Kick-off: hobby camera quadcopter, 380 class

A chain of model shops wants a ready-to-fly quadcopter under its own label, for hobby flyers who film from the air. The chain reopens our price every year, and broken machines come back at our cost. It will sell in the middle of the market, so cost matters, but not ahead of flying well. Plan for 30,000 a year.

Targets:
- 380 mm diagonally between rotor axes.
- At most 350 x 350 mm without propellers, and 210 mm high, standing ready to fly.
- At most 1.1 kg ready to fly, without camera.
- Carries the chain's gimbal and camera, 210 g. It fixes to a level face under the body with four 2.2 mm thread-forming screws on a 32 x 48 mm rectangle. It needs 95 mm from that face to the ground, an 11.1 V feed and a servo signal.
- 27 minutes in the air per charge at an average draw of 120 W. The chain's charger serves 11.1 V packs.
- Holds position and heading outdoors by itself, in dry weather.
- Lands on rough grass. Take a hard landing at 1.4 m/s as 90 N upward on a foot, and a knock as 35 N inward on a foot.
- The battery is changed in the field without tools, and stays in at 3 g.
- The pilot can tell nose from tail at a distance.
- Settings are changed over micro-USB with the machine closed.
- Owners replace propellers and landing gear with hand tools.

We mould plastics and assemble electronics. We have no paint or welding line, and final assembly is bench work with screwdrivers and soldering irons. Side actions in a mould are possible, but each must earn its place.

The designer's answer:

**What has to be lifted, and for how long**

With the camera I may have 1.18 kg in the air if I hold the machine itself to 970 g. That is 11.6 N, or 2.9 N a rotor. The energy is 120 W x 0.45 h = 54 Wh. At 11.1 V that is 4.9 Ah, so I take a three-cell lithium polymer pack of 5,400 mAh (60 Wh, 321 g). Only a tenth is left in reserve.

The propeller decides whether 120 W is enough. A 228 mm (9 inch) disc has 0.041 m², and the ideal hover power is 2.9^1.5 / √(2 x 1.2 x 0.041) = 16 W a rotor, 63 W in all. Propeller, motor and controller together must then reach 53 %. An 8 inch propeller raises the ideal to 71 W. A 10 inch one lowers it, but neighbouring axes are 269 mm apart, which leaves 15 mm between the discs, and the tips would sweep 5 mm over the body. With 9 inches the discs are 41 mm apart and pass 8 mm outside the 136 mm body.

I estimate 0.03 N m and 2.4 N at 5,000 rpm, and 0.12 N m and 9 N at 9,800 rpm on a fresh pack. A 2212 outrunner of 950 rpm per volt turns 10,545 rpm unloaded and gives 0.095 N m lasting and 0.145 N m peak. It therefore drives the propeller directly, with no reducer. Full throttle is for bursts only. Four rotors give 36 N, 3.1 times the weight with the camera. Thrust pulls the motor's shaft upward, so a circlip passes the 9 N into the lower of its two 4 x 9 x 4 bearings.

**A body that is also the frame**

Flat plates with bolted arms need little tooling, but also a separate cover and many more screws, and bench labour recurs 30,000 times a year. I choose two moulded half shells that meet at a seam 154 mm above the ground, with the arms as closed hollow beams. At the body's edge full thrust bends an arm with 9 N x 122 mm = 1.1 N m. On a box about 44 x 34 mm with 1.5 mm walls that is under 1 MPa. Air slots and the screwed seam raise it, but ABS yields at about 40 MPa, so moulding and handling set the wall, not thrust.

The shells are black ABS. It moulds accurately enough for long matching rims, takes thread-forming screws and needs no paint. Fourteen screws enter from below, so the top shows none. The upper shell comes from a plain two-plate mould. The lower one needs a slide for the battery's mouth and two side pins for the door's hinge, and the door's mould two more. I accept these, because a separate front would add a joint right where the pack pushes.

The pack could lie on top or underneath. On top it would cover the satellite receiver, which needs the sky. Underneath, it slides in from the front over runners, below a moulded roof that keeps it off the main board's pins and leaves 1 mm for swelling. The camera's four blind screw bosses stand under this bay, 105.5 mm above the ground.

The door hinges at the bottom and has a thumb catch moulded in one piece with it. A foam block pushes the pack back with about 10 N (24 x 10 mm at 40 kPa). At 3 g the pack pulls forward with 0.321 x 3 x 9.81 = 9.4 N, which only takes it off the rear wall, so the door still feels about 10 N. This acts 8 mm above the hinge and the catch sits 43 mm above it, so the catch holds about 2 N on a square hook 1 mm deep and 15 mm wide: 0.13 MPa against about 40.

**Landing gear that breaks alone**

Legs moulded onto the lower shell would save twelve screws, but one broken leg would scrap the largest moulding. Mine are separate, each held by three M2.5 screws in brass inserts. Vertical legs from the same seats would put the feet's middles 110 mm apart. With the centre of mass about 140 mm up, that tips at 21° about them. Leaning the legs out by 29° gives 206 mm between the middles, and 36°.

The lean costs bending. Just under a leg's top step, 90 N acts on a 48 mm lever, 4.3 N m. On a 16.2 mm tube with 2 mm walls in that plane this is 16 MPa, and 17 with the axial force, against about 40 MPa yield for ABS. The 35 N knock gives 3.5 N m there. One leg mould and one foot mould serve all four corners.

**Currents, compass and air**

A single four-way speed controller in the middle would shorten the supply wires, but heat the body. I put one board in each arm. Slots in the arm's shoulders, by the board's inner end, lie inside the propeller's disc, and slots below let the air out. Dry weather allows this.

Full throttle takes 0.12 / 0.010 + 0.5 = 12.5 A a motor, 50 A in all. The pack can give 108 A, the XT60 plug is rated 60 A, and the main board carries an 80 A fuse. A 14 AWG pair feeds that board, and an 18 AWG pair goes on to each arm.

These currents disturb a compass. I put it at the tip of a 92 mm board inside a front leg, about 100 mm from the arm's supply pair. At 120 W each arm draws 2.7 A. In wires 15 mm apart that gives 2e-7 x 2.7 x 0.015 / 0.1² = 0.8 µT, about 2° against a horizontal earth field of 20 µT. The battery's leads add their own share, which is to be tested. The receiver sits in the dome over a 70 mm square of copper foil, which screens it from the boards.

The flight controller is soldered on pins above the main board. Apart from the four signal leads, which plug in at the corner next to their arm, each lead's socket has its own number of ways, or shares one only where a swap does no harm. A board beside the bay carries micro-USB, gimbal power and a servo outlet. These sockets and the LEDs under the arms aren't in the model yet.

For orientation there are two lamps at the nose, a light under each arm, and white propellers in front with red ones behind. The colour is in the plastic, glass-filled nylon, which is stiffer than ABS for thin blades. Aluminium cap nuts clamp the propellers, with right-hand threads on two rotors and left-hand on two, so that drive tightens each. Lenses are polycarbonate.

**Bench order and repair**

Inserts, lenses and motors go into the lower shell first, then the speed controllers, bay roof and main board. Radio, plugs and lamps follow. The receiver and foil are fitted to the upper shell, which is then screwed on. Legs come next, then pack, door and propellers. Each leg stands under one shell screw, so legs come off before the shell opens. The compass lead has slack, so it unplugs at its leg's mouth.

**Check against the brief**

- Rotor diagonal: met, 380 mm.
- Size: met, 308 x 308 mm without propellers against 350, 202 mm high over the nuts against 210.
- Mass: about 970 g against 1.1 kg by estimate, to be weighed.
- Camera: 36 N of thrust against 11.6 N is an estimate, to be tested. Mount pattern and ground room are met, 105.5 mm against 95. The 11.1 V feed and the servo outlet are planned, and are to be tested under load.
- 27 minutes: the pack suits the 11.1 V charger and holds 60 Wh against 54. The 120 W draw is to be tested, and the reserve is thin: a pack that has faded by a tenth misses the 27 minutes, so more capacity or a lower draw has to be found.
- Position and heading: to be tested.
- Landing and knock: the leg's tube has a factor of about 2 with the load under the foot's middle. On the foot's outer rim it is only 1.3, as 90 N x 45 mm then puts 30 MPa into the top of the 12.8 mm step. The sharp corner there isn't in that sum and can use up the factor, so the landing isn't shown: this step needs a cove like the top one's, and then a new sum. The leg's seat, inserts and foot are to be drop tested, also on rough grass.
- Battery: changed without tools, met. Holding at 3 g is met on paper, and the catch's wear is to be tested.
- Nose and tail: lamps and colours provided, distance to be tested.
- USB with the machine closed: an 11.2 x 9 mm window below passes a plug of 10.6 x 8.5 mm. Its reach is to be checked once the socket is drawn. Changing settings through it depends on firmware, to be tested.
- Propellers and legs by hand tools: met, but one front leg has the compass board bonded into it, and is replaced together with it.
- Cost: not costed. Parts, moulds and bench time have to be priced before release.

Some weak spots stay open. Full throttle exceeds the motor's lasting torque, so the firmware must limit bursts, to a time worked out from the windings' heat. The flight controller has no vibration damper, and needs a soft mount if shaking upsets its sensors. A motor change means opening the shell and soldering three wires. There is no power switch: pulling the battery plug is the only isolation. The chain has yet to be asked about these last two.

design.py (build123d, millimetres) builds the pieces and their assembly, and ends with product, the parts list, where each made piece names the folder of its shop programs. Its other words: bodies: what moves as one, the first standing still; joins: how the copies of a body hold; joints: a tree, each at 0 in the pose drawn; after: joints that move first; holds_by: the pair that keeps a setting, or hand, or load; stops: copies that meet at the end of a range; cables: drawn only; order: each copy with the way it comes from, and how far; show: about six seconds of the product at work; limbs: a latch, tab or flap that bends as part of its piece; yearly: how many are made in a year; spec: the ratings, loads, sizes and flows of such a product; drives: what moves each axis; tools: tool points with their payload; balances: it walks, flies, swims or balances. Part 1 of 3:

FILE: design.py
"""Hobby camera quadcopter of the 380 class, without camera. The front (lamps, battery door) is -y."""
import math
from copy import deepcopy
from functools import cache

from build123d import *


# ---------------------------------------------------------------- airframe
# Heights are measured from the seam between the shell halves. On an arm, r runs outward and u across.
SEAM = 154  # above the floor
WALL = 1.5
RIB = 1.0
DRAFT = 1.0
SHUT_OFF = 4  # lean of faces on which a mould's halves shut
CORNER = WALL / 2  # radius of the inside corners between walls
ROOT = 0.4  # radius at the foot of a rib or ring
PLAY = 0.2  # between two mouldings that fit into each other
LEAD_IN = 0.4  # on pins, bosses and their holes
MOTOR_R = 190
ARM_ANGLES = (-135, -45, 45, 135)  # front left, front right, rear right, rear left
ARM_ROWS = (  # r, half width, height above and depth below the seam, fullness above and below
    (34, 26.0, 19.2, 17.5, 0.55, 0.70),
    (65, 22.4, 17.8, 16.5, 0.56, 0.70),
    (95, 18.2, 15.8, 14.4, 0.58, 0.70),
    (125, 15.2, 13.4, 12.0, 0.60, 0.72),
    (150, 13.6, 11.6, 10.0, 0.64, 0.76),
    (163, 13.8, 10.4, 9.0, 0.68, 0.80),
    (173, 15.6, 9.4, 8.6, 0.76, 0.84),
    (182, 18.3, 9.0, 8.5, 0.86, 0.88),
    (MOTOR_R, 19.5, 9.0, 8.5, 0.90, 0.90),
)
ARM_SECTIONS = 21
SAUCER_R = 68
SAUCER_TOP = ((67.7, 9), (63, 12.4), (46, 15.6))  # control points from the rim to the foot of the dome
SAUCER_BOTTOM = ((67.7, -8), (62, -12.4), (30, -15.6))
DOME_TOP = 34.5
DOME_R = 65
DOME_BLEND = 3  # at the foot of the dome
ARM_BLEND = 2  # where the arms meet saucer and dome
VENT_R = (79.5, 85, 90.5, 96)
VENT_W = 1.6
VENT_U = (0.44, 0.88)  # the slots' ends, as shares of the arm's half width
GILL_R = (102, 107.5, 113, 118.5)  # slots in both flanks under each arm
GILL_U = (0.6, 0.86)
POD_HOLE = 30

# thread-forming screws 2.2 in moulded bosses
PILOT = 1.7
PILOT_DEPTH = 6
CLEARANCE = 2.5
BOSS = 4.8
WELL = 7.2  # tube in the lower shell that takes a screw head from below
WELL_BORE = 4.8
WELL_FLOOR = 1.6
WELL_COLLAR = 1.2  # stands above the seam and centres the upper boss
ARM_SCREW_R = (112, 171)
ROOT_SCREW = (48, 35)
SIDE_SCREW_X = 60
RIM_PINS = ((8, 64.4), (-8, 64.4), (28.5, 59), (-28.5, 59), (33.5, -60.8), (-33.5, -60.8))
RIM_PIN = 1.8
RIM_PIN_LENGTH = 2.2
RIM_BOSS = 4.2
ARM_RIBS = ((65, 10), (104.8, 9))  # r, and height of the rib's edge

# battery bay and door
BAY_BOTTOM = -45.5
BAY_FRONT = -60
BAY_REAR = 48
BAY_HALF = 32.5  # half width at the bottom
BAY_SLOPE = 11.5
BAY_CORNER = 5
MOUTH = (4, 2)  # how far the battery's way in stands off the bay's sides, and the radius of its corners
BATTERY = (46, 104, 32.5)  # as wide and high as the pack may be
BATTERY_Y = -6
BATTERY_Z = -42.8
PULL_TAB = (16, 14, 0.3)  # a tongue of the pack's sleeve, to draw it out by
PACK_CORNER = 2.5
GUIDE_TOP = -36
GUIDE_FLARE = (-42, 24)  # y and angle at which the guides open out to the mouth
ROOF_Z = -9.3  # leaves the largest pack 1 to swell
ROOF = (47, 1.3)  # width and thickness
ROOF_Y = (-47, -41, 44)  # the tip and the foot of its ramp, and its rear end
ROOF_RIBS = (-24, 0, 24, 40)  # y of the ribs that bear on the main board, between its pins
ROOF_RIB = 32  # their length
ROOF_COLLAR = 7.4
RUNNER_X = 10
CAMERA_BOSSES = (16, 24)  # screw bosses under the bay for the optional camera mount
CAMERA_BOSS = (3, 4.6)  # height, and depth of the pilot, which is blind so that no screw reaches the battery
BELLY = BAY_BOTTOM - CAMERA_BOSS[0]
LEAD_GRIP = (24.15, 6, -15)  # x, length and top of the rib that nips the battery lead against a post
GATE_PIP = 4  # in the middle of the bay's underside
DOOR_GAP = 0.3
DOOR_FRONT = -75
DOOR_SHOULDER = -17
DOOR_RIM_TOP = (29, -8.8)
DOOR_EDGE = 1.6
DOOR_FACE = ((27, -44.5), (27.4, DOOR_SHOULDER), (24, -10.4))  # right half of the flat front
DOOR_BEVEL = (-35, 17)  # height of the crease under which the front leans back, and its angle
DOOR_NUB = (33.2, -62.5, -32, 2.8)  # finger grips on both sides: x, y, z, radius
CUSHION = (24, 10, 10)  # soft foam, 40 kPa at a quarter's squeeze: it presses packs of 102 to 105 against the bay's rear wall
CUSHION_AT = (-65.5, -37.3)  # y of the ribs that it is stuck to, and z of its middle; the pack squeezes it by 2.5
CUSHION_RIBS = (5, 5.4)  # number and pitch
TAB = ((17.5, -11.5), (8.6, -7.3))  # foot and top of the raised middle of the door
TAB_BACK = -68.6
TAB_NOTCH = 23.4
TONGUE = (15, 2.1, 1.1)  # width, thickness and thickness at the nose of the catch, a hairpin whose upper leg the thumb presses down onto the door
CATCH_TOP = -3.1
CATCH_NOSE = -74.8
CATCH_BOW = (-52, 0.85)  # y and inner radius of the hairpin's bend
CATCH_TAPER = 3  # of its flanks inside the shell, along which the mould's halves shut
CATCH_Y = -65.2  # the face that the barb hooks behind
BARB = (1.3, 3.8)  # height and length: it hooks 1 deep and lets go at 4.5 N; the thumb draws it down by 1.35
HINGE_Y = BAY_FRONT - DOOR_GAP / 2
HINGE_R = 2.4
KNUCKLES = (8, 16, 23)  # the shell's knuckle runs from the first x to the second, the door's on to the third
SILL_EDGE = -58.3  # y of the land in which the mouth's sill ends over the door's knuckles
HINGE_PIN = (2, 14)  # its knurl, 2.2 across, bites into the shell; drawn plain
DOOR_OPEN = 184
DOOR_HANGS = 157  # let go, it swings down to here
CATCH_BEND = 6

# lamps and lenses
LAMP_X = 21
LAMP_Z = 2.5
LAMP_D = 19.4
LAMP_DEPTH = 10.4
LAMP_BACK = 10  # flat back of the bowl
LAMP_NECK = 7.4
LAMP_FLANGE = (9.6, 1.2)
LAMP_WALL = 1.2
LAMP_DOME = 6
LED_D = 5
LED_LEAD = 4
LENS_R = 142  # middle of the lens under each arm
LENS = (47, 17.4)
LENS_CROWN = -17.5
LENS_RIM = -9
LENS_ROWS = ((0, 1, 1), (0.28, 0.94, 0.96), (0.56, 0.8, 0.85), (0.8, 0.58, 0.65), (0.94, 0.36, 0.42), (1, 0.16, 0.2))  # shares of the blister's depth, length and width
LENS_LEAN = 3  # its crown lies toward the body
LENS_FLANGE = 1.2
STATUS_Y = 56
STATUS_PAD = (16.8, -14)
STATUS_WINDOW = 9.6

# legs and feet
LEG_R = 77.5  # where the leg's axis meets its seat
LEG_Z = -16.5
LEG_SPLAY = 29
FOOT_TOP = 14.5
FOOT_SOCKET = 6
LEG_LENGTH = (SEAM + LEG_Z - FOOT_TOP) / math.cos(math.radians(LEG_SPLAY)) + FOOT_SOCKET
LEG_STEPS = ((42, 19.8, 18.8), (98, 16.2, 15.1), (LEG_LENGTH, 12.8, 11.8))  # end along the axis, upper and lower diameter
LEG_WALL = 1.6
LEG_OVAL_WALL = 2  # of the second step in the plane of the splay, in which a landing bends it
LEG_FUNNEL = (12, 20)  # diameter and angle of the cone by which the top step's bore runs into the second's
LEG_COVE = (0.5, 1.2)  # width and length of the blend under the top step
LEG_EDGE = 0.8  # rounds the steps and the foot's collar
LEG_FIN = (17, 5)  # how far the top step flares outward, and the radius of its nose
LEG_BOSS = (5.6, 9)  # in the closed end, for the foot's screw
LEG_FLAT = (4.9, 4)  # keys the foot
FLANGE_T = 3
FLANGE_LEAN = 1  # its edge is drafted along the leg
FLANGE_SINK = 1.2
GATE_FLAT = 16.1  # from the leg's axis to a flat on one ear, which keeps the gate's vestige off the seat's rim
LEG_SCREW = (7, 12.8)  # the pair beside the leg, from its axis
LEG_HEEL = -13.5  # the third screw
LEG_HEAD = 6  # across the screws' flanged heads
LEG_HOLE = 2.8
LEG_WAY = 9.5  # through the seat, for the plug of the compass's lead
LEG_RIBS = ((65, LEG_R + LEG_SCREW[0]), 6, -6)  # over a leg's seat: r of the cross ribs, u of the long ones, and their top
LEG_RIB = 1.2
LEG_RIB_SPAN = 50  # the cross ribs end in the arm's walls
INSERT = (3.5, 4)  # M2.5 brass insert
INSERT_BOSS = 6.8
FOOT_D = 52
FOOT_RIM = 3.4  # height of the widest line
FOOT_SOLE = 48.4
FOOT_COLLAR = 15.2
FOOT_CROWN = (8.2, 12.6)  # radius and height of the dome's flat top
FOOT_RIBS = 4  # height of their edges
FOOT_FLOOR = 2
FOOT_PILOT = 2.3  # thread-forming screw 2.9

# ---------------------------------------------------------------- drives
MOTOR_Z = -2
MOTOR_D = 28
MOTOR_H = 27  # mounting face to propeller seat
MOTOR_SHOULDER = 21.5
MOTOR_BASE = 3.5
MOTOR_HOLES = ((8, 45), (9.5, 135), (8, 225), (9.5, 315))  # radius and angle of the 16 x 19 M3 motor pattern
MOTOR_TURN = -30  # on its arm, so that its leads pass beside the screw well
MOTOR_LEADS = (6.6, 2.4, 8.5)  # width, depth and inner end of the slot that they leave by
MOTOR_SEAT = 2.8  # thickness of the shell under the motor's screw heads
STATOR = (22, 12, 7)  # diameter, stack, lower face
STATOR_TUBE = 11
STATOR_TEETH = 12
TOOTH_W = 1.5
MAGNETS = 14
MAGNET_R = (11.4, 12.9)
SHAFT_D = 4
BEARING = (4, 9, 4)  # 684ZZ
BEARING_Z = (1.2, 17)
CIRCLIP = (3.2, 7, 0.6)  # DIN 6799
STUD_SEAT = (8, 6.6, 7.5)  # propeller seat of 8 mm with two flats: diameter, across flats, length
STUD = (6, 14)  # M6, and its end above the seat
STUD_PITCH = 1
HUB = (13.6, 8)
GATE_SPOT = (5.2, 2.2, 0.2)  # y, diameter and depth of the drilled spot that takes the gate's vestige off the hub's seat
HUB_BORE = ((0, 0.4), (0.5, 0.05), (HUB[1], 0.13))  # height and play round the seat: a lead-in, then draft
BLADE_ROWS = (  # radius, leading and trailing edge, pitch angle, thickness, height of the chord over the hub's lower face
    (4.6, 4.4, -4.4, 24, 3.2, 4.0),
    (12, 5.6, -5.8, 26, 2.9, 4.1),
    (22, 7.6, -9.2, 25, 2.5, 4.9),
    (34, 9.8, -13.2, 22, 2.2, 5.9),
    (46, 11.0, -15.4, 19.5, 2.0, 6.3),
    (60, 11.0, -15.2, 16.5, 1.8, 6.6),
    (76, 9.8, -13.0, 13.5, 1.6, 7.0),
    (92, 7.6, -9.8, 11, 1.4, 7.4),
    (104, 5.2, -6.8, 10, 1.2, 7.7),
    (111, 2.8, -4.4, 9.5, 1.1, 7.9),
    (114, 0.6, -2.0, 9, 1.0, 8.0),
)
BLADE_EDGE = 0.8  # land at the blade's edges
BLADE_CAMBER = 0.04
PROP_ANGLES = (-32, 36, -44, 44)
NUT_FLANGE = (13, 2.2)
NUT_BULLET = ((5.4, 2.2), (4.6, 8), (2.6, 13.4))  # three points of the flank
NUT_H = 15
NUT_CHAMFER = 0.3
NUT_THREAD = 7.5
NUT_DRILL = (5, 9.1)
NUT_CROSS_HOLE = (2.5, 10.4)
NUT_ANGLE = 20

# ---------------------------------------------------------------- boards
MAIN_Z = -5.5
MAIN_T = 1.6
MAIN_OUTLINE = ((-25, -47), (25, -47), (25, -36), (36, -36), (36, -14), (22.5, -14), (22.5, -3), (36, -3), (36, 33), (29, 33), (29, 41),
                (-29, 41), (-29, 33), (-36, 33), (-36, -36), (-25, -36))
MAIN_SCREW = (31, 28)
POST = (6.4, 4.2)  # outside and cored bore of the main board's posts
BATTERY_PADS = ((26.5, 11), (17.5, 11))  # plus, minus
BATTERY_LAND = 5
BATTERY_HOLE = 2.6
POWER_PADS = ((26, 21.5), (14, 36))  # mirrored to each corner
POWER_HOLE = 1.5
SERVO_HEADER = (21, 31, 55)  # x, y and direction, mirrored to each corner
SERVO_PITCH = 2.54
SERVO_BACK = 1.5
SERVO_PLUG = 14
PIN = 0.64  # square pins of 2.54 mm headers
PIN_OUT = 6
PIN_TAIL = 3
PIN_HOLE = 1
SOCKETS = {"status": (0, 37.4, 0), "lamps": (-11.5, 24.5, 90), "radio": (-2, 18.8, 0), "serial": (9.5, 18.8, 0),
           "satellite": (-8, -22, 0), "compass": (-8, -30.5, 0), "ports": (33, 11, 90)}
WAYS = {"radio": 3, "status": 4, "lamps": 4, "compass": 5, "serial": 5, "satellite": 6, "ports": 7}  # plugs of one size do no harm if they are swapped
SOCKET_PITCH = 1.25  # wire-to-board sockets and plugs
SOCKET = (3.6, 4.6)  # depth, height
PLUG = (2.6, 4.4, 1.2)  # depth, height, and its seat's height in the socket
PINCH = 0.04  # how much a socket grips its plug, and a contact its pin
STACK_PINS = 14  # two rows of 2 mm pitch, soldered into both boards
STACK_KEY = 2  # this pin is left out of both rows, so that the flight controller fits one way only
STACK_PITCH = 2
STACK_PIN = 0.5
STACK_TAIL = 1  # beyond each board
STACK_Y = 13.5
STACK_HEIGHT = 8  # between the boards
STACK_BAR = 1.5
THIN_T = 1.2  # the smaller boards
FLIGHT = (30, 31)
RADIO = (19, 34)
RADIO_AT = (-25.5, 4)
RADIO_PAD = (15, 20, 5)
RADIO_PAD_Y = 0
RADIO_PINS = (6, 3, 12.5)  # columns, rows and y of the servo pin block
AERIAL_AT = (7, -12)  # the core's land; the braid's lies in front of it
AERIAL_BRAID = 2.9
ESC_Z = -3
ESC_R = (92, 165)
ESC_W = 20
ESC_POWER = (95.5, 7.3)  # r and u of the supply holes; plus lies at -u
ESC_SIGNAL = ((100, 8.2), (102.2, 8.2))
ESC_WELL = WELL + 0.5  # the board lies round a screw well
ESC_PHASES = ((123.5, 7.8), (132, 7.8), (140.5, 7.8))
ESC_RIB_R = 104.8
ESC_KEEPER_R = (GILL_R[1] + GILL_R[2]) / 2
ESC_HOLD = ((ESC_RIB_R, -8.2), (155, 8.2), (155, -8.2))  # the upper shell's posts bear here
PHASE_LEADS = {  # by the rotor's hand: the pad of the motor's black, yellow and red lead, and how high each arches over the board
    1: ((0, 7.5), (1, 7.5), (2, 7.5)),
    -1: ((1, 7.5), (0, 9.5), (2, 9)),  # clockwise: black and yellow change pads, and black passes under yellow
}
CAPACITOR = (8, 11, 106)  # diameter, length, r of its pads
CAPACITOR_PITCH = 3.5
SIGNAL_HOLE = 0.8
WIRE_PITCH = 2  # of the holes that a lead is soldered into
STATUS_Z = -3.5
STATUS_D = 18
STATUS_SCREW_X = 10.5
STATUS_SOCKET_Y = -2
PORT_AT = (49.5, 0)
PORT_Z = -4
PORT_BOARD = (17, 42, -2.5)  # width, length and x of its middle
PORT_SCREW_Y = 18
PORT_WINDOWS = ((-9.5, 11.2, 9), (0.2, 5.8, 5), (9.6, 9, 5))  # y, length and width: for a micro-B USB plug's body of 10.6 x 8.5, gimbal power, servo
PORT_LEAD_X = -9.4  # row of wire holes
COMPASS = (11.2, 92, 1.0)  # a long board: its socket lies in the leg's mouth, its sensor at the end of the second step
COMPASS_HEAD = (15.2, 30)
COMPASS_AT = (-1.3, COMPASS[1] + 0.1 + LEG_WALL - LEG_STEPS[1][0])  # x and z of its top in the leg
COMPASS_RIBS = (6.8, -12)  # inner edge and top of the ribs that its head is bonded to
COMPASS_GROOVE = (1.45, 5.3, 8)  # x, inner edge and length of the ribs that its tip stands between
FOIL = (70, 0.1, 9)  # side, thickness, corner radius; flat
FOIL_Z = 14.5
FOIL_HOLE = 11  # passes the plug of the satellite receiver, and stays clear of its lead
FOIL_RIBS = ((36, 0), (45, 45))  # end and angle of the ribs that carry its sides and corners
GPS_CAN = (20, 15, 2.4)  # the receiver's shield, level with the ring: the foil is stuck to it, and grounded by it
GPS_Z = FOIL_Z + GPS_CAN[2]
GPS_D = 50
GPS_SCREW_R = 21
GPS_SCREW_ANGLES = (0, 180)
GPS_PATCH = (25, 4)
GPS_RING = 55
GPS_LEAD = (16, -12)
PAD_CORNER = 2
XT60 = (15.6, 8.2, 7.2)  # height, thickness and contact spacing of the XT60 battery plug
XT60_LENGTH = (16, 8)  # of the shrouded half, and how deep the other enters it
XT60_SLEEVE = (4.4, 5)  # shrunk over each solder cup
XT60_AT = (-6, -68, -22.5)
BALANCE = (7.5, 4.1, 10.7)  # the battery's four-way balance plug of 2.5 mm pitch, for the charger
BALANCE_AT = (19.4, -66, -35)
BATTERY_WIRE = 3  # 14 AWG
POWER_WIRE = 2.2  # 18 AWG
PHASE_WIRE = 2  # 18 AWG, thin wall
SIGNAL_WIRE = 1.4  # a twisted pair, drawn as one
RIBBON = 1.6  # a bundle of four to seven fine wires, drawn as one
LAMP_WIRE = 1


def tan(degrees):
    return math.tan(math.radians(degrees))


def polar(radius, degrees):
    return radius * math.cos(math.radians(degrees)), radius * math.sin(math.radians(degrees))


def on_arm(angle, r, u=0):
    """x and y of a place on the arm that points along angle."""
    (a, b), (c, d) = polar(r, angle), polar(u, angle + 90)
    return a + c, b + d


def corners(x, y):
    """A place mirrored into the four quarters, in the order of the arms."""
    return [(-x, -y), (x, -y), (x, y), (-x, y)]


def row(count, pitch):
    return [(k - (count - 1) / 2) * pitch for k in range(count)]


def row_at(rows, x):
    """The row at x, on curves that pass through the given rows without overshooting them."""
    rates = [[(v - u) / (b[0] - a[0]) for u, v in zip(a, b)] for a, b in zip(rows, rows[1:])]
    slopes = [rates[0], *([2 * p * q / (p + q) if p * q > 0 else 0 for p, q in zip(a, b)] for a, b in zip(rates, rates[1:])), rates[-1]]
    k = min(max(sum(row[0] <= x for row in rows) - 1, 0), len(rows) - 2)
    h = rows[k + 1][0] - rows[k][0]
    t = (x - rows[k][0]) / h
    return [(1 + 2 * t) * (1 - t) ** 2 * a + t * (1 - t) ** 2 * h * p + t * t * (3 - 2 * t) * b + t * t * (t - 1) * h * q
            for a, b, p, q in zip(rows[k], rows[k + 1], slopes[k], slopes[k + 1])]


def peg(d, start, end, draft=DRAFT, lead=0, mouth=0):
    """A drafted round along z: diameter d at height start, growing toward height end. lead chamfers it at the start, mouth flares it at the end."""
    way, wide = math.copysign(1, end - start), d / 2 + abs(end - start) * tan(draft)
    tip = [(d / 2 - lead, start), (d / 2, start + way * lead)] if lead else [(d / 2, start)]
    root = [(wide, end - way * mouth), (wide + mouth, end)] if mouth else [(wide, end)]
    with BuildPart() as cone:
        with BuildSketch(Plane.XZ):
            Polygon((0, start), *tip, *root, (0, end), align=None)
        revolve(axis=Axis.Z)
    return cone.part


def tapered(outline, start, end, draft):
    """A drafted prism along z: the outline at height end, shrinking toward height start."""
    with BuildPart() as prism:
        with BuildSketch(Plane((0, 0, end), x_dir=(1, 0, 0), z_dir=(0, 0, start - end))):
            add(outline)
        extrude(amount=abs(start - end), taper=draft)
    return prism.part


def fin(length, thickness, start, end, draft=DRAFT / 2):
    """A drafted rib along x: length by thickness at height start, growing toward height end."""
    grow = 2 * abs(end - start) * tan(draft)
    with BuildSketch() as root:
        Rectangle(length + grow, thickness + grow)
    return tapered(root.sketch, start, end, draft)


def oval(length, width, start, end, draft=DRAFT):
    """A drafted slot along x: length by width at height start, growing toward height end."""
    grow = 2 * abs(end - start) * tan(draft)
    with BuildSketch() as root:
        SlotOverall(length + grow, width + grow)
    return tapered(root.sketch, start, end, draft)


def rounded_polygon(points, radius):
    with BuildSketch() as outline:
        Polygon(*points, align=None)
        fillet(outline.vertices(), radius)
    return outline.sketch


def both_sides(half):
    """A symmetric outline from its right half, listed from the bottom up."""
    return [*half, *[(-x, z) for x, z in reversed(half)]]


def across_y(y):
    """The plane at y in which a sketch's x and y are the product's x and z."""
    return Plane.XZ.offset(-y)


ARMS = [Rot(0, 0, angle) for angle in ARM_ANGLES]
LAMPS = [(-LAMP_X, 0), (LAMP_X, 0)]
BODY_SCREWS = [*corners(*ROOT_SCREW), (SIDE_SCREW_X, 0), (-SIDE_SCREW_X, 0)]
BODY_PILOTS = (14.5,) * 4 + (9.5,) * 2  # cored up to the roof
SHELL_SCREWS = [*(on_arm(a, r) for a in ARM_ANGLES for r in ARM_SCREW_R), *BODY_SCREWS]
STATUS_SCREWS = [(x, STATUS_Y) for x in (-STATUS_SCREW_X, STATUS_SCREW_X)]
PORT_SCREWS = [(PORT_AT[0], PORT_AT[1] + y) for y in (-PORT_SCREW_Y, PORT_SCREW_Y)]
GPS_SCREWS = [polar(GPS_SCREW_R, a) for a in GPS_SCREW_ANGLES]
FLANGE_HOLES = [*((LEG_SCREW[0], side * LEG_SCREW[1]) for side in (-1, 1)), (LEG_HEEL, 0)]
LEG_SCREWS = [(LEG_R + x, u) for x, u in FLANGE_HOLES]
AT_POD = Pos(MOTOR_R, 0) * Rot(0, 0, MOTOR_TURN)
PAST = 0.5  # how far a shell's room reaches past the seam


def on_all_arms(shape):
    return [arm * deepcopy(shape) for arm in ARMS]


# ================================================================ shell halves
def arm_section(half, high, full, side, wall, whole=True):
    """One half shell's section across an arm; side is 1 above the seam and -1 below."""
    base, top = -side * PAST * bool(wall), side * high
    flank = [(half, base), (half - full * high * tan(3 * DRAFT), full * top), (full * half, top), (0, top)]
    with BuildSketch() as section:
        with BuildLine():
            Bezier(*flank)
            if whole:
                Bezier(*[(-u, z) for u, z in reversed(flank)])
                Line((-half, base), (half, base))
            else:
                Polyline((0, top), (0, base), (half, base))
        make_face()
    return section.sketch


@cache
def arm_body(side, wall=0):
    """An arm along x with its round motor pod: the outside, or with a wall the room in it."""
    first = ARM_ROWS[0][0] - wall
    with BuildPart() as arm:
        for k in range(ARM_SECTIONS):
            r = first + (MOTOR_R - first) * k / (ARM_SECTIONS - 1)
            _, half, up, down, full_up, full_down = row_at(ARM_ROWS, r)
            sizes = (half - wall, (up if side > 0 else down) - wall, full_up if side > 0 else full_down, side, wall)
            with BuildSketch(Plane.YZ.offset(r)):
                add(arm_section(*sizes))
        loft()
        with BuildSketch(Plane.YZ.offset(MOTOR_R)):
            add(arm_section(*sizes, whole=False))
        revolve(axis=Axis((MOTOR_R, 0, 0), (0, 0, -1)), revolution_arc=180)
    return arm.part


def saucer_body(side, wall=0):
    """The round middle of a half shell; the upper one carries the dome."""
    base = -side * PAST * bool(wall)
    flank, brow, inner = SAUCER_TOP if side > 0 else SAUCER_BOTTOM
    curve = [(SAUCER_R - wall, base), (flank[0] - wall, flank[1] - side * wall * 0.6), (brow[0] - wall * 0.6, brow[1] - side * wall), (inner[0] - wall * 0.6, inner[1] - side * wall * 0.95)]
    with BuildPart() as saucer:
        with BuildSketch(Plane.XZ) as section:
            with BuildLine():
                Bezier(*curve)
                crown = (0, DOME_TOP - wall) if side > 0 else (0, curve[-1][1])
                if side > 0:
                    RadiusArc(crown, curve[-1], DOME_R - wall)
                else:
                    Line(crown, curve[-1])
                Polyline(crown, (0, base), curve[0])
            make_face()
            if side > 0 and not wall:
                fillet(section.vertices().sort_by(Axis.X)[-2], DOME_BLEND)
        revolve(axis=Axis.Z)
    return saucer.part


def lamp_notch(side):
    """Seat of one lamp's neck in the front bulkhead, and the room for its bowl; open toward the seam."""
    def outline(d):
        with BuildSketch() as notch:
            with Locations((0, LAMP_Z)):
                Circle(d / 2)
            if side > 0:
                Polygon((-d / 2 - 0.2, -PAST), (d / 2 + 0.2, -PAST), (d / 2, LAMP_Z), (-d / 2, LAMP_Z), align=None)
        return notch.sketch

    with BuildPart() as notch:
        for depth, d in ((0, LAMP_BACK + 1.2), (LAMP_DEPTH * 0.3, LAMP_D - 3), (LAMP_DEPTH * 0.7, LAMP_D + 0.4), (LAMP_DEPTH, LAMP_D + 0.8)):
            with BuildSketch(across_y(BAY_FRONT - depth)):
                add(outline(d))
        loft(ruled=True)
        with BuildSketch(across_y(BAY_FRONT - 1)):
            add(outline(LAMP_NECK + PLAY))
        extrude(amount=-WALL - 2)
    return notch.part


def lamp_bulkhead(side):
    """Flat wall behind one lamp, out to the shell."""
    with BuildPart() as bulkhead:
        with Locations((0, BAY_FRONT + WALL - 6, 0)):
            add(fin(LAMP_D - 2, 12, 0, side * 14))
    return bulkhead.part


@cache
def upper_skin():
    with BuildPart() as skin:
        add(saucer_body(1))
        add(on_all_arms(arm_body(1)))
        fillet(skin.edges(Select.NEW), ARM_BLEND)
    return skin.part


def screw_boss(top, root, deep=PILOT_DEPTH, lead=0):
    """A boss with its pilot hole, from its free end at height top to height root."""
    way = math.copysign(1, root - top)
    with BuildPart() as boss:
        add(peg(BOSS, top, root, DRAFT / 2, lead))
        add(peg(PILOT - 2 * (deep - PILOT_DEPTH) * tan(DRAFT / 2), top + way * deep, top, DRAFT / 2), mode=Mode.SUBTRACT)
    return boss.part


def upper_arm_room():
    """The room in one upper arm, less its ribs, bosses and posts."""
    with BuildPart() as room:
        add(arm_body(1, WALL))
        with Locations(*[Pos(r, 0, z) * Rot(0, 0, 90) for r, z in ARM_RIBS]):
            add(fin(44, RIB * 0.9, 0, 10), mode=Mode.SUBTRACT)
        for r in ARM_SCREW_R:
            with Locations((r, 0)):
                add(screw_boss(0, 20, row_at(ARM_ROWS, r)[2] - WALL - 0.4, LEAD_IN), mode=Mode.SUBTRACT)
        with Locations(*ESC_HOLD):
            add(peg(2, 0, 15), mode=Mode.SUBTRACT)
    return room.part


def receiver_ring():
    """Stands in the dome, round the satellite receiver."""
    with BuildPart() as wall:
        add(peg(GPS_RING, FOIL_Z, DOME_TOP, DRAFT / 2))
        add(peg(GPS_RING - 2 * RIB - 0.4, DOME_TOP + 1, FOIL_Z - 1, DRAFT / 2), mode=Mode.SUBTRACT)
    return wall.part


def upper_fittings():
    """What stands in the middle of the upper shell."""
    with BuildPart() as fittings:
        for end, angle in FOIL_RIBS:
            start = (GPS_RING - RIB) / 2
            with PolarLocations((start + end) / 2, 4, angle):
                add(fin(end - start, RIB, FOIL_Z, DOME_TOP))
        with Locations(*GPS_SCREWS):
            add(screw_boss(GPS_Z + THIN_T, DOME_TOP, 10))
        for at, deep in zip(BODY_SCREWS, BODY_PILOTS):
            with Locations(at):
                add(screw_boss(0, 20, deep, LEAD_IN))
        with Locations(*[(side * (SIDE_SCREW_X + 5.6), 0) for side in (-1, 1)]):
            add(fin(7, RIB, WELL_COLLAR + 0.3, 12))
        with Locations(*RIM_PINS):
            add(peg(RIM_BOSS, 0, 14, DRAFT / 2))
        with Locations(*LAMPS):
            add(lamp_bulkhead(1))
    return fittings.part


@cache
def upper_room():
    with BuildPart() as room:
        add(saucer_body(1, WALL))
        add(receiver_ring(), mode=Mode.SUBTRACT)
        fillet(room.edges(Select.NEW), ROOT)
        add(on_all_arms(upper_arm_room()))
        add(upper_fittings(), mode=Mode.SUBTRACT)
    return room.part


@cache
def upper_pins():
    """What stands out below the seam: the locating pins, and the posts that hold the speed controllers down."""
    with BuildPart() as pins:
        with Locations(*RIM_PINS):
            add(peg(RIM_PIN, -RIM_PIN_LENGTH, 0, lead=LEAD_IN))
        with Locations(*[on_arm(a, r, u) for a in ARM_ANGLES for r, u in ESC_HOLD]):
            add(peg(1.8, ESC_Z + THIN_T, 0))
    return pins.part


def arm_slots(places, shares, side):
    """Air slots across both flanks of one arm; side is 1 above the seam and -1 below."""
    with BuildPart() as slots:
        for r in places:
            inner, outer = (share * row_at(ARM_ROWS, r)[1] for share in shares)
            with Locations(*[Pos(r, flank * (inner + outer) / 2) * Rot(0, 0, 90) for flank in (-1, 1)]):
                add(fin(outer - inner, VENT_W - 0.2, side * 2, side * 20, DRAFT))
    return slots.part


@cache
def upper_openings():
    """Vents in both shoulders of each arm, and the holes that the motors stand in."""
    with BuildPart() as openings:
        add(on_all_arms(arm_slots(VENT_R, VENT_U, 1)))
        with Locations(*[on_arm(a, MOTOR_R) for a in ARM_ANGLES]):
            add(peg(POD_HOLE, 3, 10, 2 * DRAFT))
    return openings.part


@cache
def make_upper_shell():
    with BuildPart() as shell:
        add(upper_skin())
        add(upper_room(), mode=Mode.SUBTRACT)
        add(upper_openings(), mode=Mode.SUBTRACT)
        with Locations(*LAMPS):
            add(lamp_notch(1), mode=Mode.SUBTRACT)
        add(upper_pins())
    return shell.part


def bay_half(z):
    return BAY_HALF + (z - BAY_BOTTOM) * tan(BAY_SLOPE)


def bay_body(wall=0):
    bottom, top = BAY_BOTTOM + wall, PAST * bool(wall)
    with BuildPart() as bay:
        with BuildSketch(Plane.YZ):
            Polygon((BAY_FRONT + wall * 1.2, bottom), (BAY_REAR - wall, bottom), (BAY_REAR - wall + (top - bottom) * tan(1.5 * DRAFT), top), (BAY_FRONT + wall * 0.9, top), align=None)
        extrude(amount=SAUCER_R, both=True)
        with BuildSketch(Plane.XZ) as section:
            Polygon(*both_sides([(bay_half(bottom) - wall, bottom), (bay_half(top) - wall, top)]), align=None)
            fillet(section.vertices().group_by(Axis.Y)[0], BAY_CORNER - wall)
        extrude(amount=SAUCER_R, both=True, mode=Mode.INTERSECT)
        if wall:
            ends = bay.faces().sort_by(Axis.Y)
            fillet((ends[0].edges() + ends[-1].edges()).filter_by_position(Axis.Z, BAY_BOTTOM, 0), CORNER)
    return bay.part


def hull(circles):
    """The outline stretched round circles (x, y, radius), listed anticlockwise."""
    touch = []
    for (x0, y0, r0), (x1, y1, r1) in zip(circles, circles[1:] + circles[:1]):
        way = math.degrees(math.atan2(y1 - y0, x1 - x0) - math.acos((r0 - r1) / math.hypot(x1 - x0, y1 - y0)))
        touch.append(way)
    with BuildSketch() as outline:
        with BuildLine():
            for k, (x, y, r) in enumerate(circles):
                sweep = (touch[k] - touch[k - 1]) % 360
                ThreePointArc(*[Vector(x, y) + polar(r, touch[k - 1] + sweep * t) for t in (0, 0.5, 1)])
                x1, y1, r1 = circles[(k + 1) % len(circles)]
                Line(Vector(x, y) + polar(r, touch[k]), Vector(x1, y1) + polar(r1, touch[k]))
        make_face()
    return outline.sketch


def flange_outline(grow=0):
    """The plate on top of a leg, about the leg's axis."""
    ear, nose = LEG_HEAD / 2 + FLANGE_LEAN + grow, LEG_FIN[0] + 3
    left, right, heel = ((x - FLANGE_LEAN, u, ear + 0.6 * (u == 0)) for x, u in FLANGE_HOLES)
    return hull([left, (nose, 0, LEG_FIN[1] + 2.5 + grow), right, heel])


def leg_pad(wall=0):
    """The pad under an arm that a leg is screwed to, or the room in it."""
    bottom = LEG_Z + wall if wall else LEG_Z - FLANGE_SINK
    with BuildPart() as pad:
        with Locations((LEG_R, 0)):
            add(tapered(flange_outline(WALL - wall + 0.7), bottom, -4, 2.5 * DRAFT))
        if wall:
            fillet(pad.edges().group_by(Axis.Z)[0], CORNER)
    return pad.part


def blended_pad():
    """A leg's pad, with the stretch of arm that it is blended into."""
    with BuildPart() as pad:
        add(arm_body(-1))
        add(leg_pad())
        fillet(pad.edges(Select.NEW), CORNER)
        stretch = leg_pad().bounding_box()
        with Locations(stretch.center()):
            Box(*(size + 2 * WALL for size in stretch.size), mode=Mode.INTERSECT)
    return pad.part


@cache
def lower_skin():
    with BuildPart() as skin:
        add(saucer_body(-1))
        add(on_all_arms(arm_body(-1)))
        fillet(skin.edges(Select.NEW), ARM_BLEND)
        add(bay_body())
        fillet(skin.edges(Select.NEW).filter_by_position(Axis.Y, BAY_FRONT + 1, SAUCER_R), CORNER)
        add(on_all_arms(blended_pad()))
        with Locations((0, STATUS_Y)):
            add(peg(STATUS_PAD[0], STATUS_PAD[1], -2, 2 * DRAFT))
        with Locations(*corners(*CAMERA_BOSSES)):
            add(peg(BOSS, BELLY, BAY_BOTTOM + 1))
        add(peg(GATE_PIP, BELLY, BAY_BOTTOM + 1))
    return skin.part


def leg_ribs():
    """The grid of ribs over a leg's seat, rounded at its crossings and into the floor that it stands on."""
    across, along, top = LEG_RIBS
    thick, length = LEG_RIB + 2 * (top - LEG_Z) * tan(DRAFT / 2), ESC_RIB_R - across[0]
    with BuildPart() as ribs:
        with Locations((across[0], 0, LEG_Z)):
            Box(length + 2, LEG_RIB_SPAN - 10, WALL, align=(Align.MIN, Align.CENTER, Align.MIN))
        with BuildSketch(Plane.XY.offset(LEG_Z)) as grid:
            with Locations(*[(r, 0) for r in across]):
                Rectangle(thick, LEG_RIB_SPAN)
            with Locations(*[(across[0] + length / 2, side * along) for side in (-1, 1)]):
                Rectangle(length, thick)
            fillet(grid.vertices().filter_by(lambda v: abs(v.Y) < along + thick and v.X < ESC_RIB_R - RIB), CORNER)
        extrude(amount=top - LEG_Z, taper=DRAFT / 2)
        fillet(ribs.edges(Select.NEW).filter_by_position(Axis.Z, LEG_Z + WALL - 0.01, LEG_Z + WALL + 0.01), ROOT)
    return ribs.part


def lower_arm_room():
    """The room in one lower arm, less the seats of motor, lens, speed controller and leg."""
    insert_top = LEG_Z + WALL + INSERT[1]
    across, _, rib_top = LEG_RIBS
    with BuildPart() as seats:
        with Locations(*[AT_POD * Pos(*polar(*hole)) for hole in MOTOR_HOLES]):
            add(peg(8.8, MOTOR_Z, -9))
        with Locations(*[(r, 0) for r in ARM_SCREW_R]):
            add(peg(WELL, 0, -15, DRAFT / 2))
        with Locations((LENS_R, 0)):
            add(oval(LENS[0] + 2.6, LENS[1] + 2.6, ESC_Z - LENS_FLANGE, -14))
        with Locations((ESC_RIB_R, 0)):
            add(fin(40, RIB, ESC_Z, -17), rotation=(0, 0, 90))
        with Locations(*[(ESC_KEEPER_R, side * (ESC_W / 2 + 4.2)) for side in (-1, 1)]):  # keep the board from turning
            add(fin(8, RIB, ESC_Z + 2, -15), rotation=(0, 0, 90))
        add(leg_ribs())
        with Locations(*[(r, u + math.copysign(4, u)) for r, u in LEG_SCREWS if u]):  # join the bosses to the walls
            add(fin(5, 5, insert_top, LEG_Z))
        with Locations(*LEG_SCREWS):
            add(peg(INSERT_BOSS, insert_top, LEG_Z))
            add(peg(INSERT[0] + 1, insert_top, 0), mode=Mode.SUBTRACT)  # room for the tool that melts the insert in
            with Locations((0, 0, insert_top)):
                Cylinder(INSERT[0] / 2, INSERT[1], align=(Align.CENTER, Align.CENTER, Align.MAX), mode=Mode.SUBTRACT)
    with BuildPart() as room:
        add(arm_body(-1, WALL))
        with Locations((across[0], 0)):  # the inner cross rib's root, which follows the arm's wall
            add(fin(LEG_RIB_SPAN, LEG_RIB - 0.1, rib_top - 0.05, LEG_Z), rotation=(0, 0, 90), mode=Mode.SUBTRACT)
        fillet(room.edges(Select.NEW), CORNER)
        add(leg_pad(WALL))
        add(seats.part, mode=Mode.SUBTRACT)
    return room.part


def lower_fittings():
    """What stands in the middle of the lower shell."""
    with BuildPart() as fittings:
        with Locations(*BODY_SCREWS):
            add(peg(WELL, 0, -19, DRAFT / 2))
        with Locations(*[(side * (SIDE_SCREW_X + 6), 0) for side in (-1, 1)]):
            add(fin(6, RIB, -0.5, -12))
        with Locations(*LAMPS):
            add(lamp_bulkhead(-1))
        with Locations(*RIM_PINS):
            add(peg(RIM_BOSS, 0, -14, DRAFT / 2))
            add(peg(RIM_PIN + PLAY, -RIM_PIN_LENGTH - 1.5, 0, mouth=LEAD_IN), mode=Mode.SUBTRACT)
        with Locations((0, CATCH_Y - 4)):  # ledge that the door's catch hooks behind
            add(fin(TONGUE[0] + 3.4, 8, CATCH_TOP + DOOR_GAP + WALL, -10))
        with Locations(*corners(*MAIN_SCREW)):
            add(peg(POST[0], ROOF_Z, BAY_BOTTOM, DRAFT / 2))
            add(peg(BOSS, MAIN_Z, ROOF_Z, DRAFT / 2, LEAD_IN))
            add(peg(PILOT, MAIN_Z - PILOT_DEPTH, MAIN_Z, DRAFT / 2), mode=Mode.SUBTRACT)
        with Locations(*corners(MAIN_SCREW[0] + 6.6, MAIN_SCREW[1])):
            add(fin(8, RIB, -15, BAY_BOTTOM))
        with Locations(*STATUS_SCREWS):
            add(screw_boss(STATUS_Z, -16))
        with Locations(*PORT_SCREWS):
            add(screw_boss(PORT_Z, -16))
        with Locations(*corners(*CAMERA_BOSSES)):
            add(peg(BOSS - 0.8, BATTERY_Z - 0.1, BAY_BOTTOM + 1, 10 * DRAFT))
        with Locations((LEAD_GRIP[0], -MAIN_SCREW[1])):
            add(fin(LEAD_GRIP[1], RIB + 0.1, LEAD_GRIP[2], BAY_BOTTOM + 1), rotation=(0, 0, 90))
        guide, (knee, flare) = BATTERY[0] / 2 + 0.25 + RIB / 2, GUIDE_FLARE
        for x, front, top in ((guide, knee, GUIDE_TOP), (RUNNER_X, BAY_FRONT + 1, BATTERY_Z)):  # the battery's guides and runners
            with Locations(*[(side * x, (front + BAY_REAR) / 2) for side in (-1, 1)]):
                add(fin(BAY_REAR - front, RIB, top, BAY_BOTTOM + 1), rotation=(0, 0, 90))
        length = (knee - BAY_FRONT) / math.cos(math.radians(flare))
        with Locations(*[Pos(side * guide, knee + 0.2) * Rot(0, 0, side * flare - 90) * Pos(length / 2, 0) for side in (-1, 1)]):
            add(fin(length, RIB, GUIDE_TOP, BAY_BOTTOM + 1))
        add(sill_beads())
    return fittings.part


@cache
def lower_room():
    with BuildPart() as room:
        add(saucer_body(-1, WALL))
        add(bay_body(WALL))
        with Locations((0, STATUS_Y)):
            add(peg(STATUS_PAD[0] - 2 * WALL, STATUS_PAD[1] + WALL, -2, 2 * DRAFT))
        add(on_all_arms(lower_arm_room()))
        add(lower_fittings(), mode=Mode.SUBTRACT)
    return room.part


@cache
def well_collars():
    with BuildPart() as collars:
        with Locations(*SHELL_SCREWS):
            add(peg(WELL - 0.1, WELL_COLLAR, 0))
            add(peg(BOSS + 2 * PLAY, 0, WELL_COLLAR, mouth=LEAD_IN), mode=Mode.SUBTRACT)
    return collars.part


def counterbore(hole, bore, seat, top, bottom):
    """A screw's way from below: the bore for its head up to height seat, then its hole up to height top."""
    with BuildPart() as way:
        add(peg(bore, seat, bottom, DRAFT / 2))
        add(peg(hole, top, seat, DRAFT / 2))
    return way.part


@cache
def lower_openings():
    """All that opens downward: screw wells, cooling slots, windows and the legs' seats."""
    with BuildPart() as openings:
        with Locations(*SHELL_SCREWS):
            add(counterbore(CLEARANCE, WELL_BORE, -WELL_FLOOR, 0, -22))
        with Locations(*corners(*MAIN_SCREW)):
            add(peg(POST[1] - 0.5, MAIN_Z - PILOT_DEPTH - WALL, BAY_BOTTOM - 1, DRAFT / 2))
        with Locations(*corners(*CAMERA_BOSSES)):
            add(peg(PILOT, BELLY + CAMERA_BOSS[1], BELLY - 1, DRAFT / 2))
        with Locations((0, STATUS_Y)):
            add(peg(STATUS_WINDOW + 0.3, STATUS_PAD[1] + WALL + 0.5, STATUS_PAD[1] - 1))
        for y, length, width in PORT_WINDOWS:
            with Locations((PORT_AT[0], PORT_AT[1] + y)):
                add(fin(width, length, -9, -17, DRAFT / 2))
        with Locations(*ARMS):
            add(arm_slots(GILL_R, GILL_U, -1))
            with Locations(AT_POD):
                with Locations(*[polar(*hole) for hole in MOTOR_HOLES]):
                    add(counterbore(3.3, 6.2, MOTOR_Z - MOTOR_SEAT, MOTOR_Z, -10))
                with Locations((0, 0), (11.5, 0), (0, 11.5), (0, -11.5)):
                    add(peg(3.6, -5, -10))
            with Locations((LENS_R, 0)):
                add(oval(LENS[0] + 0.3, LENS[1] + 0.3, ESC_Z - LENS_FLANGE + 0.5, -15))
            with Locations(*LEG_SCREWS):
                add(peg(LEG_HOLE, LEG_Z + WALL, LEG_Z - 1))
            with Locations((LEG_R, 0)):
                add(peg(LEG_WAY, LEG_Z + WALL + 1, LEG_Z - 1))
                add(tapered(flange_outline(0.3), LEG_Z, LEG_Z - 3, 3 * DRAFT))
    return openings.part


def door_rim(grow=0):
    """Outline of the door where it meets the bay."""
    half = [(BAY_HALF + grow * 0.8, BAY_BOTTOM - grow), (bay_half(DOOR_SHOULDER) + grow * 1.1, DOOR_SHOULDER + grow * 0.3), (DOOR_RIM_TOP[0] + grow * 0.4, DOOR_RIM_TOP[1] + grow)]
    return rounded_polygon(both_sides(half), BAY_CORNER + grow)


def barrel(x0, x1, radius):
    """A round on the door's hinge line from x0 to x1, and its mirror image."""
    with BuildPart() as rounds:
        with Locations(*[(side * (x0 + x1) / 2, HINGE_Y, BAY_BOTTOM) for side in (-1, 1)]):
            Cylinder(radius, x1 - x0, rotation=(0, 90, 0))
    return rounds.part


def mouth_outline():
    """The battery's way through the bay's front wall."""
    inset, radius = MOUTH
    half = [(BAY_HALF - inset, BATTERY_Z - 0.2), (bay_half(DOOR_SHOULDER) - inset, DOOR_SHOULDER - 1), (DOOR_RIM_TOP[0] - 3, DOOR_RIM_TOP[1] - 0.6)]
    return rounded_polygon(both_sides(half), radius)


def sill_beads():
    """Inside the bay, the wall round the room of the door's knuckles; it stays out of the battery's way"""
    with BuildPart() as beads:
        add(barrel(KNUCKLES[1] - RIB, BAY_HALF, HINGE_R + DOOR_GAP + RIB))
        with BuildSketch(across_y(HINGE_Y)):
            add(mouth_outline())
        extrude(amount=2 * HINGE_R, both=True, mode=Mode.SUBTRACT)
    return beads.part


@cache
def bay_mouth():
    """All that opens forward: the battery's way in, and the room for the door and its catch."""
    with BuildPart() as mouth:
        for y, grow in ((BAY_FRONT, DOOR_GAP), (DOOR_FRONT, DOOR_GAP + 0.3)):
            with BuildSketch(across_y(y)):
                add(door_rim(grow))
        loft(ruled=True)
        with BuildSketch(across_y(BAY_FRONT - 1)):
            add(mouth_outline())
        extrude(amount=-WALL - 1.5)
        for y, grow in ((BAY_FRONT + WALL + 0.5, 0), (DOOR_FRONT, 0.15)):
            with BuildSketch(across_y(y)):
                with Locations((0, CATCH_TOP + DOOR_GAP - 4)):
                    Rectangle(TONGUE[0] + 2 * DOOR_GAP + 2 * grow, 8 + 2 * grow)
        loft(ruled=True)
    return mouth.part


def knuckles():
    return barrel(KNUCKLES[0], KNUCKLES[1], HINGE_R)


def knuckle_room():
    """Where the door's knuckles turn; above them it opens into the mouth, so that the sill ends in a land."""
    start, end = KNUCKLES[1], BAY_HALF - MOUTH[0]
    with BuildPart() as room:
        add(barrel(start, BAY_HALF + 2, HINGE_R + DOOR_GAP))
        with Locations(*[(side * (start + end) / 2, SILL_EDGE, BAY_BOTTOM) for side in (-1, 1)]):
            Box(end - start, HINGE_R, BATTERY_Z + MOUTH[1] - BAY_BOTTOM, align=(Align.CENTER, Align.MAX, Align.MIN))
    return room.part


def hinge_pin_seats(end=KNUCKLES[1]):
    return barrel(KNUCKLES[2] - HINGE_PIN[1], end, HINGE_PIN[0] / 2 - 0.01)


@cache
def make_lower_shell():
    with BuildPart() as shell:
        add(lower_skin())
        add(lower_room(), mode=Mode.SUBTRACT)
        add(lower_openings(), mode=Mode.SUBTRACT)
        add([bay_mouth(), knuckle_room(), *(Pos(*lamp) * lamp_notch(-1) for lamp in LAMPS)], mode=Mode.SUBTRACT)
        add([well_collars(), knuckles()])
        add(hinge_pin_seats(), mode=Mode.SUBTRACT)
    return shell.part


@cache
def make_bay_roof():
    """Keeps the pack off the main board's pins. It lies on the shoulders of the four posts, and the board holds it down."""
    (width, t), (tip, foot, rear) = ROOF, ROOF_Y
    top = ROOF_Z + t
    with BuildSketch() as plan:
        with Locations((0, (tip + rear) / 2)):
            RectangleRounded(width, rear - tip, 2)
        with Locations((0, -MAIN_SCREW[1]), (0, MAIN_SCREW[1])):
            SlotCenterToCenter(2 * MAIN_SCREW[0], ROOF_COLLAR + 1)
    with BuildPart() as roof:
        with BuildSketch(Plane.YZ):
            Polygon((rear, ROOF_Z), (rear, top), (foot, top), (tip, MAIN_Z), (tip, MAIN_Z - t), (foot, ROOF_Z), align=None)
        extrude(amount=SAUCER_R, both=True)
        extrude(plan.sketch, amount=ROOF_Z, mode=Mode.INTERSECT)
        with Locations(*[(0, y) for y in ROOF_RIBS]):
            add(fin(ROOF_RIB, RIB, MAIN_Z, top, DRAFT))
        with Locations(*corners(*MAIN_SCREW)):
            add(peg(ROOF_COLLAR, MAIN_Z, top))
            add(peg(BOSS + PLAY, MAIN_Z, ROOF_Z), mode=Mode.SUBTRACT)
    return roof.part


# ================================================================ battery door
def door_face(shrink):
    """Outline of the door's flat front."""
    return rounded_polygon(both_sides([(x - shrink, z + shrink * way) for (x, z), way in zip(DOOR_FACE, (1, -0.3, -1))]), 3.6 - shrink)


def door_body(wall=0):
    """The door's bowl, or the room in it."""
    edge = DOOR_FRONT + DOOR_EDGE
    with BuildPart() as bowl:
        with BuildSketch(across_y(BAY_FRONT - DOOR_GAP)):
            add(door_rim(-wall * 1.1))
        with BuildSketch(across_y(DOOR_FRONT + wall if wall else edge)):
            add(door_face(wall * 1.1))
        loft(ruled=True)
        if not wall:
            for turn in (0, 30, 60, 90):  # the rounded front edge
                with BuildSketch(across_y(edge - polar(DOOR_EDGE, turn)[1])):
                    add(door_face(DOOR_EDGE - polar(DOOR_EDGE, turn)[0] + turn / 180))
            loft()
        crease, lean = DOOR_BEVEL
        split(bisect_by=Plane((0, DOOR_FRONT, crease), z_dir=(0, *polar(1, lean))).offset(wall), keep=Keep.TOP)
        if wall:
            flat, bevel = bowl.faces().filter_by(GeomType.PLANE).sort_by(Axis.Y)[:2]
            fillet(set(flat.edges()) ^ set(bevel.edges()), CORNER)
    return bowl.part


def tab_top(y):
    return TAB[1][1] + (y - CATCH_Y) * tan(0.7 * DRAFT)


def door_tab(wall=0):
    (foot, low), (crest, _) = TAB
    inset, drop = wall / 4, TONGUE[1] * bool(wall)
    with BuildPart() as tab:
        for y, grow in ((DOOR_FRONT + (wall or 0.1), 0), (BAY_FRONT if wall else BAY_FRONT - DOOR_GAP, 0.2)):
            with BuildSketch(across_y(y)):
                Polygon(*both_sides([(foot - inset + grow, low - 1.5 - wall - grow), (foot - inset + grow, low - drop + grow * bool(wall)), (crest - inset + grow, tab_top(y) - drop)]), align=None)
        loft(ruled=True)
        if wall:
            fillet(tab.faces().sort_by(Axis.Y)[0].edges().sort_by(Axis.Z)[-3:], CORNER)
    return tab.part

def door_notch():
    """Behind its front the raised middle drops to the roof's level, to pass under the shell, and the roof opens round the catch."""
    high = CATCH_TOP + BARB[0] + 1
    with BuildPart() as notch:
        for width, low, top, lean in ((TAB_NOTCH, DOOR_RIM_TOP[1] + 0.15, high, SHUT_OFF), (TONGUE[0] + 6, TAB[0][1] - 1, TAB[1][1], 0.7 * DRAFT)):
            with Locations((0, 0, (low + top) / 2)):
                add(fin(width, top - low, TAB_BACK, BAY_FRONT, lean), rotation=(-90, 0, 0))
    return notch.part


def catch_plan():
    """The catch seen from above, as a tall prism: widest where it leaves the door's roof, drafted toward its nose and tapered toward its bend."""
    flank = ((CATCH_NOSE - 2, 0.7 * DRAFT), (TAB_BACK, 0), (CATCH_BOW[0] + 4, CATCH_TAPER))
    with BuildPart() as plan:
        with BuildSketch():
            Polygon(*both_sides([(TONGUE[0] / 2 - abs(y - TAB_BACK) * tan(angle), y) for y, angle in flank]), align=None)
        extrude(amount=-BAY_BOTTOM, both=True)
    return plan.part


def door_catch():
    """The hairpin: its lower leg runs in from the door's roof, and its upper leg comes back out with the barb, under the shell's ledge."""
    (width, t, tip), (bow, r), (barb, ramp) = TONGUE, CATCH_BOW, BARB
    root, hook, middle = DOOR_FRONT + 1, CATCH_Y + 0.2, tab_top(bow) + r
    nose = CATCH_TOP + (CATCH_NOSE - hook) * tan(0.7 * DRAFT)
    with BuildPart() as catch:
        with BuildSketch(Plane.YZ):
            with BuildLine():
                Polyline((bow, middle - r), (root, tab_top(root)), (root, tab_top(root) - t), (bow, middle - r - t))
                ThreePointArc((bow, middle - r - t), (bow + r + t, middle), (bow, middle + r + t))
                Polyline((bow, middle + r + t), (hook + ramp, CATCH_TOP - 0.1), (hook + 0.6, CATCH_TOP + barb), (hook, CATCH_TOP + barb), (hook, CATCH_TOP), (CATCH_NOSE, nose))
                ThreePointArc((CATCH_NOSE, nose), (CATCH_NOSE - tip / 2, nose - tip / 2), (CATCH_NOSE, nose - tip))
                Line((CATCH_NOSE, nose - tip), (bow, middle + r))
                ThreePointArc((bow, middle + r), (bow + r, middle), (bow, middle - r))
            make_face()
        extrude(amount=width, both=True)
        add(catch_plan(), mode=Mode.INTERSECT)
    return catch.part


def door_skin():
    x, y, z, radius = DOOR_NUB
    with BuildPart() as skin:
        add(door_body())
        add(door_tab())
        with Locations((-x, y, z), (x, y, z)):
            Cone(radius / 2, radius, 2 * (BAY_FRONT - DOOR_GAP - y), rotation=(-90, 0, 0))
    return skin.part


def door_room():
    """The room in the door, less the ramps behind the knuckles and the grid of ribs behind the cushion."""
    (face, middle), (count, pitch) = CUSHION_AT, CUSHION_RIBS
    with BuildPart() as room:
        add(door_body(WALL))
        add(door_tab(WALL))
        add(door_notch())
        with Locations(*[(side * (KNUCKLES[1] + DOOR_GAP + KNUCKLES[2]) / 2, 0, BAY_BOTTOM + HINGE_R / 2) for side in (-1, 1)]):
            add(fin(KNUCKLES[2] - KNUCKLES[1] - DOOR_GAP - 0.2, HINGE_R - 0.1, HINGE_Y, DOOR_FRONT, 0.7 * DRAFT), rotation=(-90, 0, 0), mode=Mode.SUBTRACT)
        top = middle + CUSHION[1] / 2 - RIB
        with Locations(*[(x, 0, (top + BAY_BOTTOM) / 2) for x in row(count, pitch)]):
            add(fin(RIB * 0.9, top - BAY_BOTTOM, face, DOOR_FRONT, 0.7 * DRAFT), rotation=(-90, 0, 0), mode=Mode.SUBTRACT)
        with Locations((0, 0, middle), (0, 0, top)):
            add(fin(CUSHION[0], RIB * 0.9, face, DOOR_FRONT, 0.7 * DRAFT), rotation=(-90, 0, 0), mode=Mode.SUBTRACT)
    return room.part


def hinge_room():
    """Where the shell's knuckles lie in the door."""
    return barrel(KNUCKLES[0] - DOOR_GAP, KNUCKLES[1] + DOOR_GAP, HINGE_R + DOOR_GAP)


def door_pin_holes(end=BAY_HALF + 2):
    return barrel(KNUCKLES[1] + DOOR_GAP, end, HINGE_PIN[0] / 2 + 0.1)


@cache
def make_battery_door():
    with BuildPart() as door:
        add(door_skin())
        add(door_room(), mode=Mode.SUBTRACT)
        add(door_catch())
        add(hinge_room(), mode=Mode.SUBTRACT)
        add(barrel(KNUCKLES[1] + DOOR_GAP, KNUCKLES[2], HINGE_R))
        add(door_pin_holes(), mode=Mode.SUBTRACT)
    return door.part


# ================================================================ legs and feet
LEG_TOP = Plane.XY.rotated((0, LEG_SPLAY, 0))  # the seat, in the leg's own frame: its axis is z
AT_FLANGE_HOLES = [LEG_TOP.location * Pos(*at) for at in FLANGE_HOLES]
GATE_AT = LEG_TOP.from_local_coords((LEG_SCREW[0] - FLANGE_LEAN, GATE_FLAT, 0))


def leg_top_step(wall=0):
    end, upper, lower = LEG_STEPS[0]
    reach, nose = LEG_FIN
    with BuildPart() as step:
        for z, d, out in ((16, upper + 0.4, reach * 1.25), (-end + wall, lower, 0.6)):
            with BuildSketch(Plane.XY.offset(z)):
                add(hull([(0, 0, d / 2 - wall), (out, 0, d / 2 - wall - out * (upper / 2 - nose) / (reach * 1.25))]))
        loft(ruled=True)
    return step.part


def leg_cove():
    """Blends the second step into the shoulder of the top one."""
    (end, *_), (_, upper, _) = LEG_STEPS[:2]
    (width, length), r = LEG_COVE, upper / 2 - 0.02
    with BuildPart() as cove:
        with BuildSketch(Plane.XZ):
            Polygon((0, -end), (r + width, -end), (r, -end - length), (0, -end - length), align=None)
            with Locations((r + width, -end - length)):
                Ellipse(width, length, mode=Mode.SUBTRACT)
        revolve(axis=Axis.Z)
    return cove.part


def leg_skin():
    with BuildPart() as leg:
        add(leg_top_step())
        fillet(leg.edges().group_by(Axis.Z)[0], LEG_EDGE)
        split(bisect_by=LEG_TOP.offset(-FLANGE_T / 2), keep=Keep.BOTTOM)
        with BuildSketch(LEG_TOP):
            add(flange_outline())
        with BuildSketch(LEG_TOP.offset(-FLANGE_T)):
            with Locations((FLANGE_LEAN, 0)):
                add(flange_outline(-FLANGE_LEAN))
        loft(ruled=True)
        split(bisect_by=Plane(GATE_AT, z_dir=(0, *polar(1, -DRAFT))), keep=Keep.BOTTOM)
        for (start, *_), (end, upper, lower) in zip(LEG_STEPS, LEG_STEPS[1:]):
            with Locations((0, 0, -end)):
                Cone(lower / 2, upper / 2, end - start, align=(Align.CENTER, Align.CENTER, Align.MIN))
            fillet(leg.edges().group_by(Axis.Z)[0], LEG_EDGE)  # the last one leads into the foot
        add(leg_cove())
        with Locations((-LEG_FLAT[0] - 2, 0, 0)):
            add(fin(4, 10, LEG_FLAT[1] - LEG_LENGTH, -LEG_LENGTH - 1), mode=Mode.SUBTRACT)
    return leg.part


def leg_bore():
    """The stepped room in a leg, less the boss of the foot's screw and the ribs that hold the compass board."""
    (first, *_), (second, wide, narrow), (end, upper, lower) = LEG_STEPS
    with BuildPart() as bore:
        add(leg_top_step(LEG_WALL))
        add(peg(LEG_FUNNEL[0], -first, first, LEG_FUNNEL[1]), mode=Mode.INTERSECT)
        for z, d in ((LEG_WALL - second, narrow), (2 * LEG_WALL - first, wide)):
            with BuildSketch(Plane.XY.offset(z)):
                Ellipse(d / 2 - LEG_OVAL_WALL, d / 2 - LEG_WALL)
        loft(ruled=True)
        with Locations((0, 0, LEG_WALL - end)):
            Cone(lower / 2 - LEG_WALL, upper / 2 - LEG_WALL, end - second, align=(Align.CENTER, Align.CENTER, Align.MIN))
        add(peg(LEG_BOSS[0], LEG_BOSS[1] - LEG_LENGTH, -LEG_LENGTH), mode=Mode.SUBTRACT)
        with Locations((-LEG_FLAT[0] + 1, 0)):  # backs the flat
            add(fin(3.4, 3.6, LEG_FLAT[1] + LEG_WALL - LEG_LENGTH, -LEG_LENGTH), mode=Mode.SUBTRACT)
        inner, top = COMPASS_RIBS
        with Locations(*[(COMPASS_AT[0] - RIB / 2 + (COMPASS_AT[1] - top) * tan(DRAFT / 2), side * (inner + 2)) for side in (-1, 1)]):
            add(fin(RIB, 4, top, -LEG_STEPS[0][0]), mode=Mode.SUBTRACT)
        (x, inner, length), ledge = COMPASS_GROOVE, LEG_WALL - LEG_STEPS[1][0]
        with Locations(*corners(x, inner + 1)):
            add(fin(RIB * 0.8, 2, ledge + length, ledge, 3 * DRAFT), mode=Mode.SUBTRACT)
    return bore.part


def leg_screw_hole():
    """A hole for an upright screw, below z = 0. It is square, so that the mould's halves, which draw along the leg, core one side of it each."""
    with BuildPart() as hole:
        with BuildSketch():
            RectangleRounded(LEG_HOLE, LEG_HOLE, 0.4)
        extrude(amount=-FLANGE_T)
    return hole.part


def leg_pilot():
    return peg(FOOT_PILOT, LEG_BOSS[1] - LEG_LENGTH, -LEG_LENGTH, DRAFT / 2)


@cache
def make_leg():
    with BuildPart() as leg:
        add(leg_skin())
        add(leg_bore(), mode=Mode.SUBTRACT)
        with Locations(*AT_FLANGE_HOLES):
            add(leg_screw_hole(), mode=Mode.SUBTRACT)
        add(leg_pilot(), mode=Mode.SUBTRACT)
    return leg.part
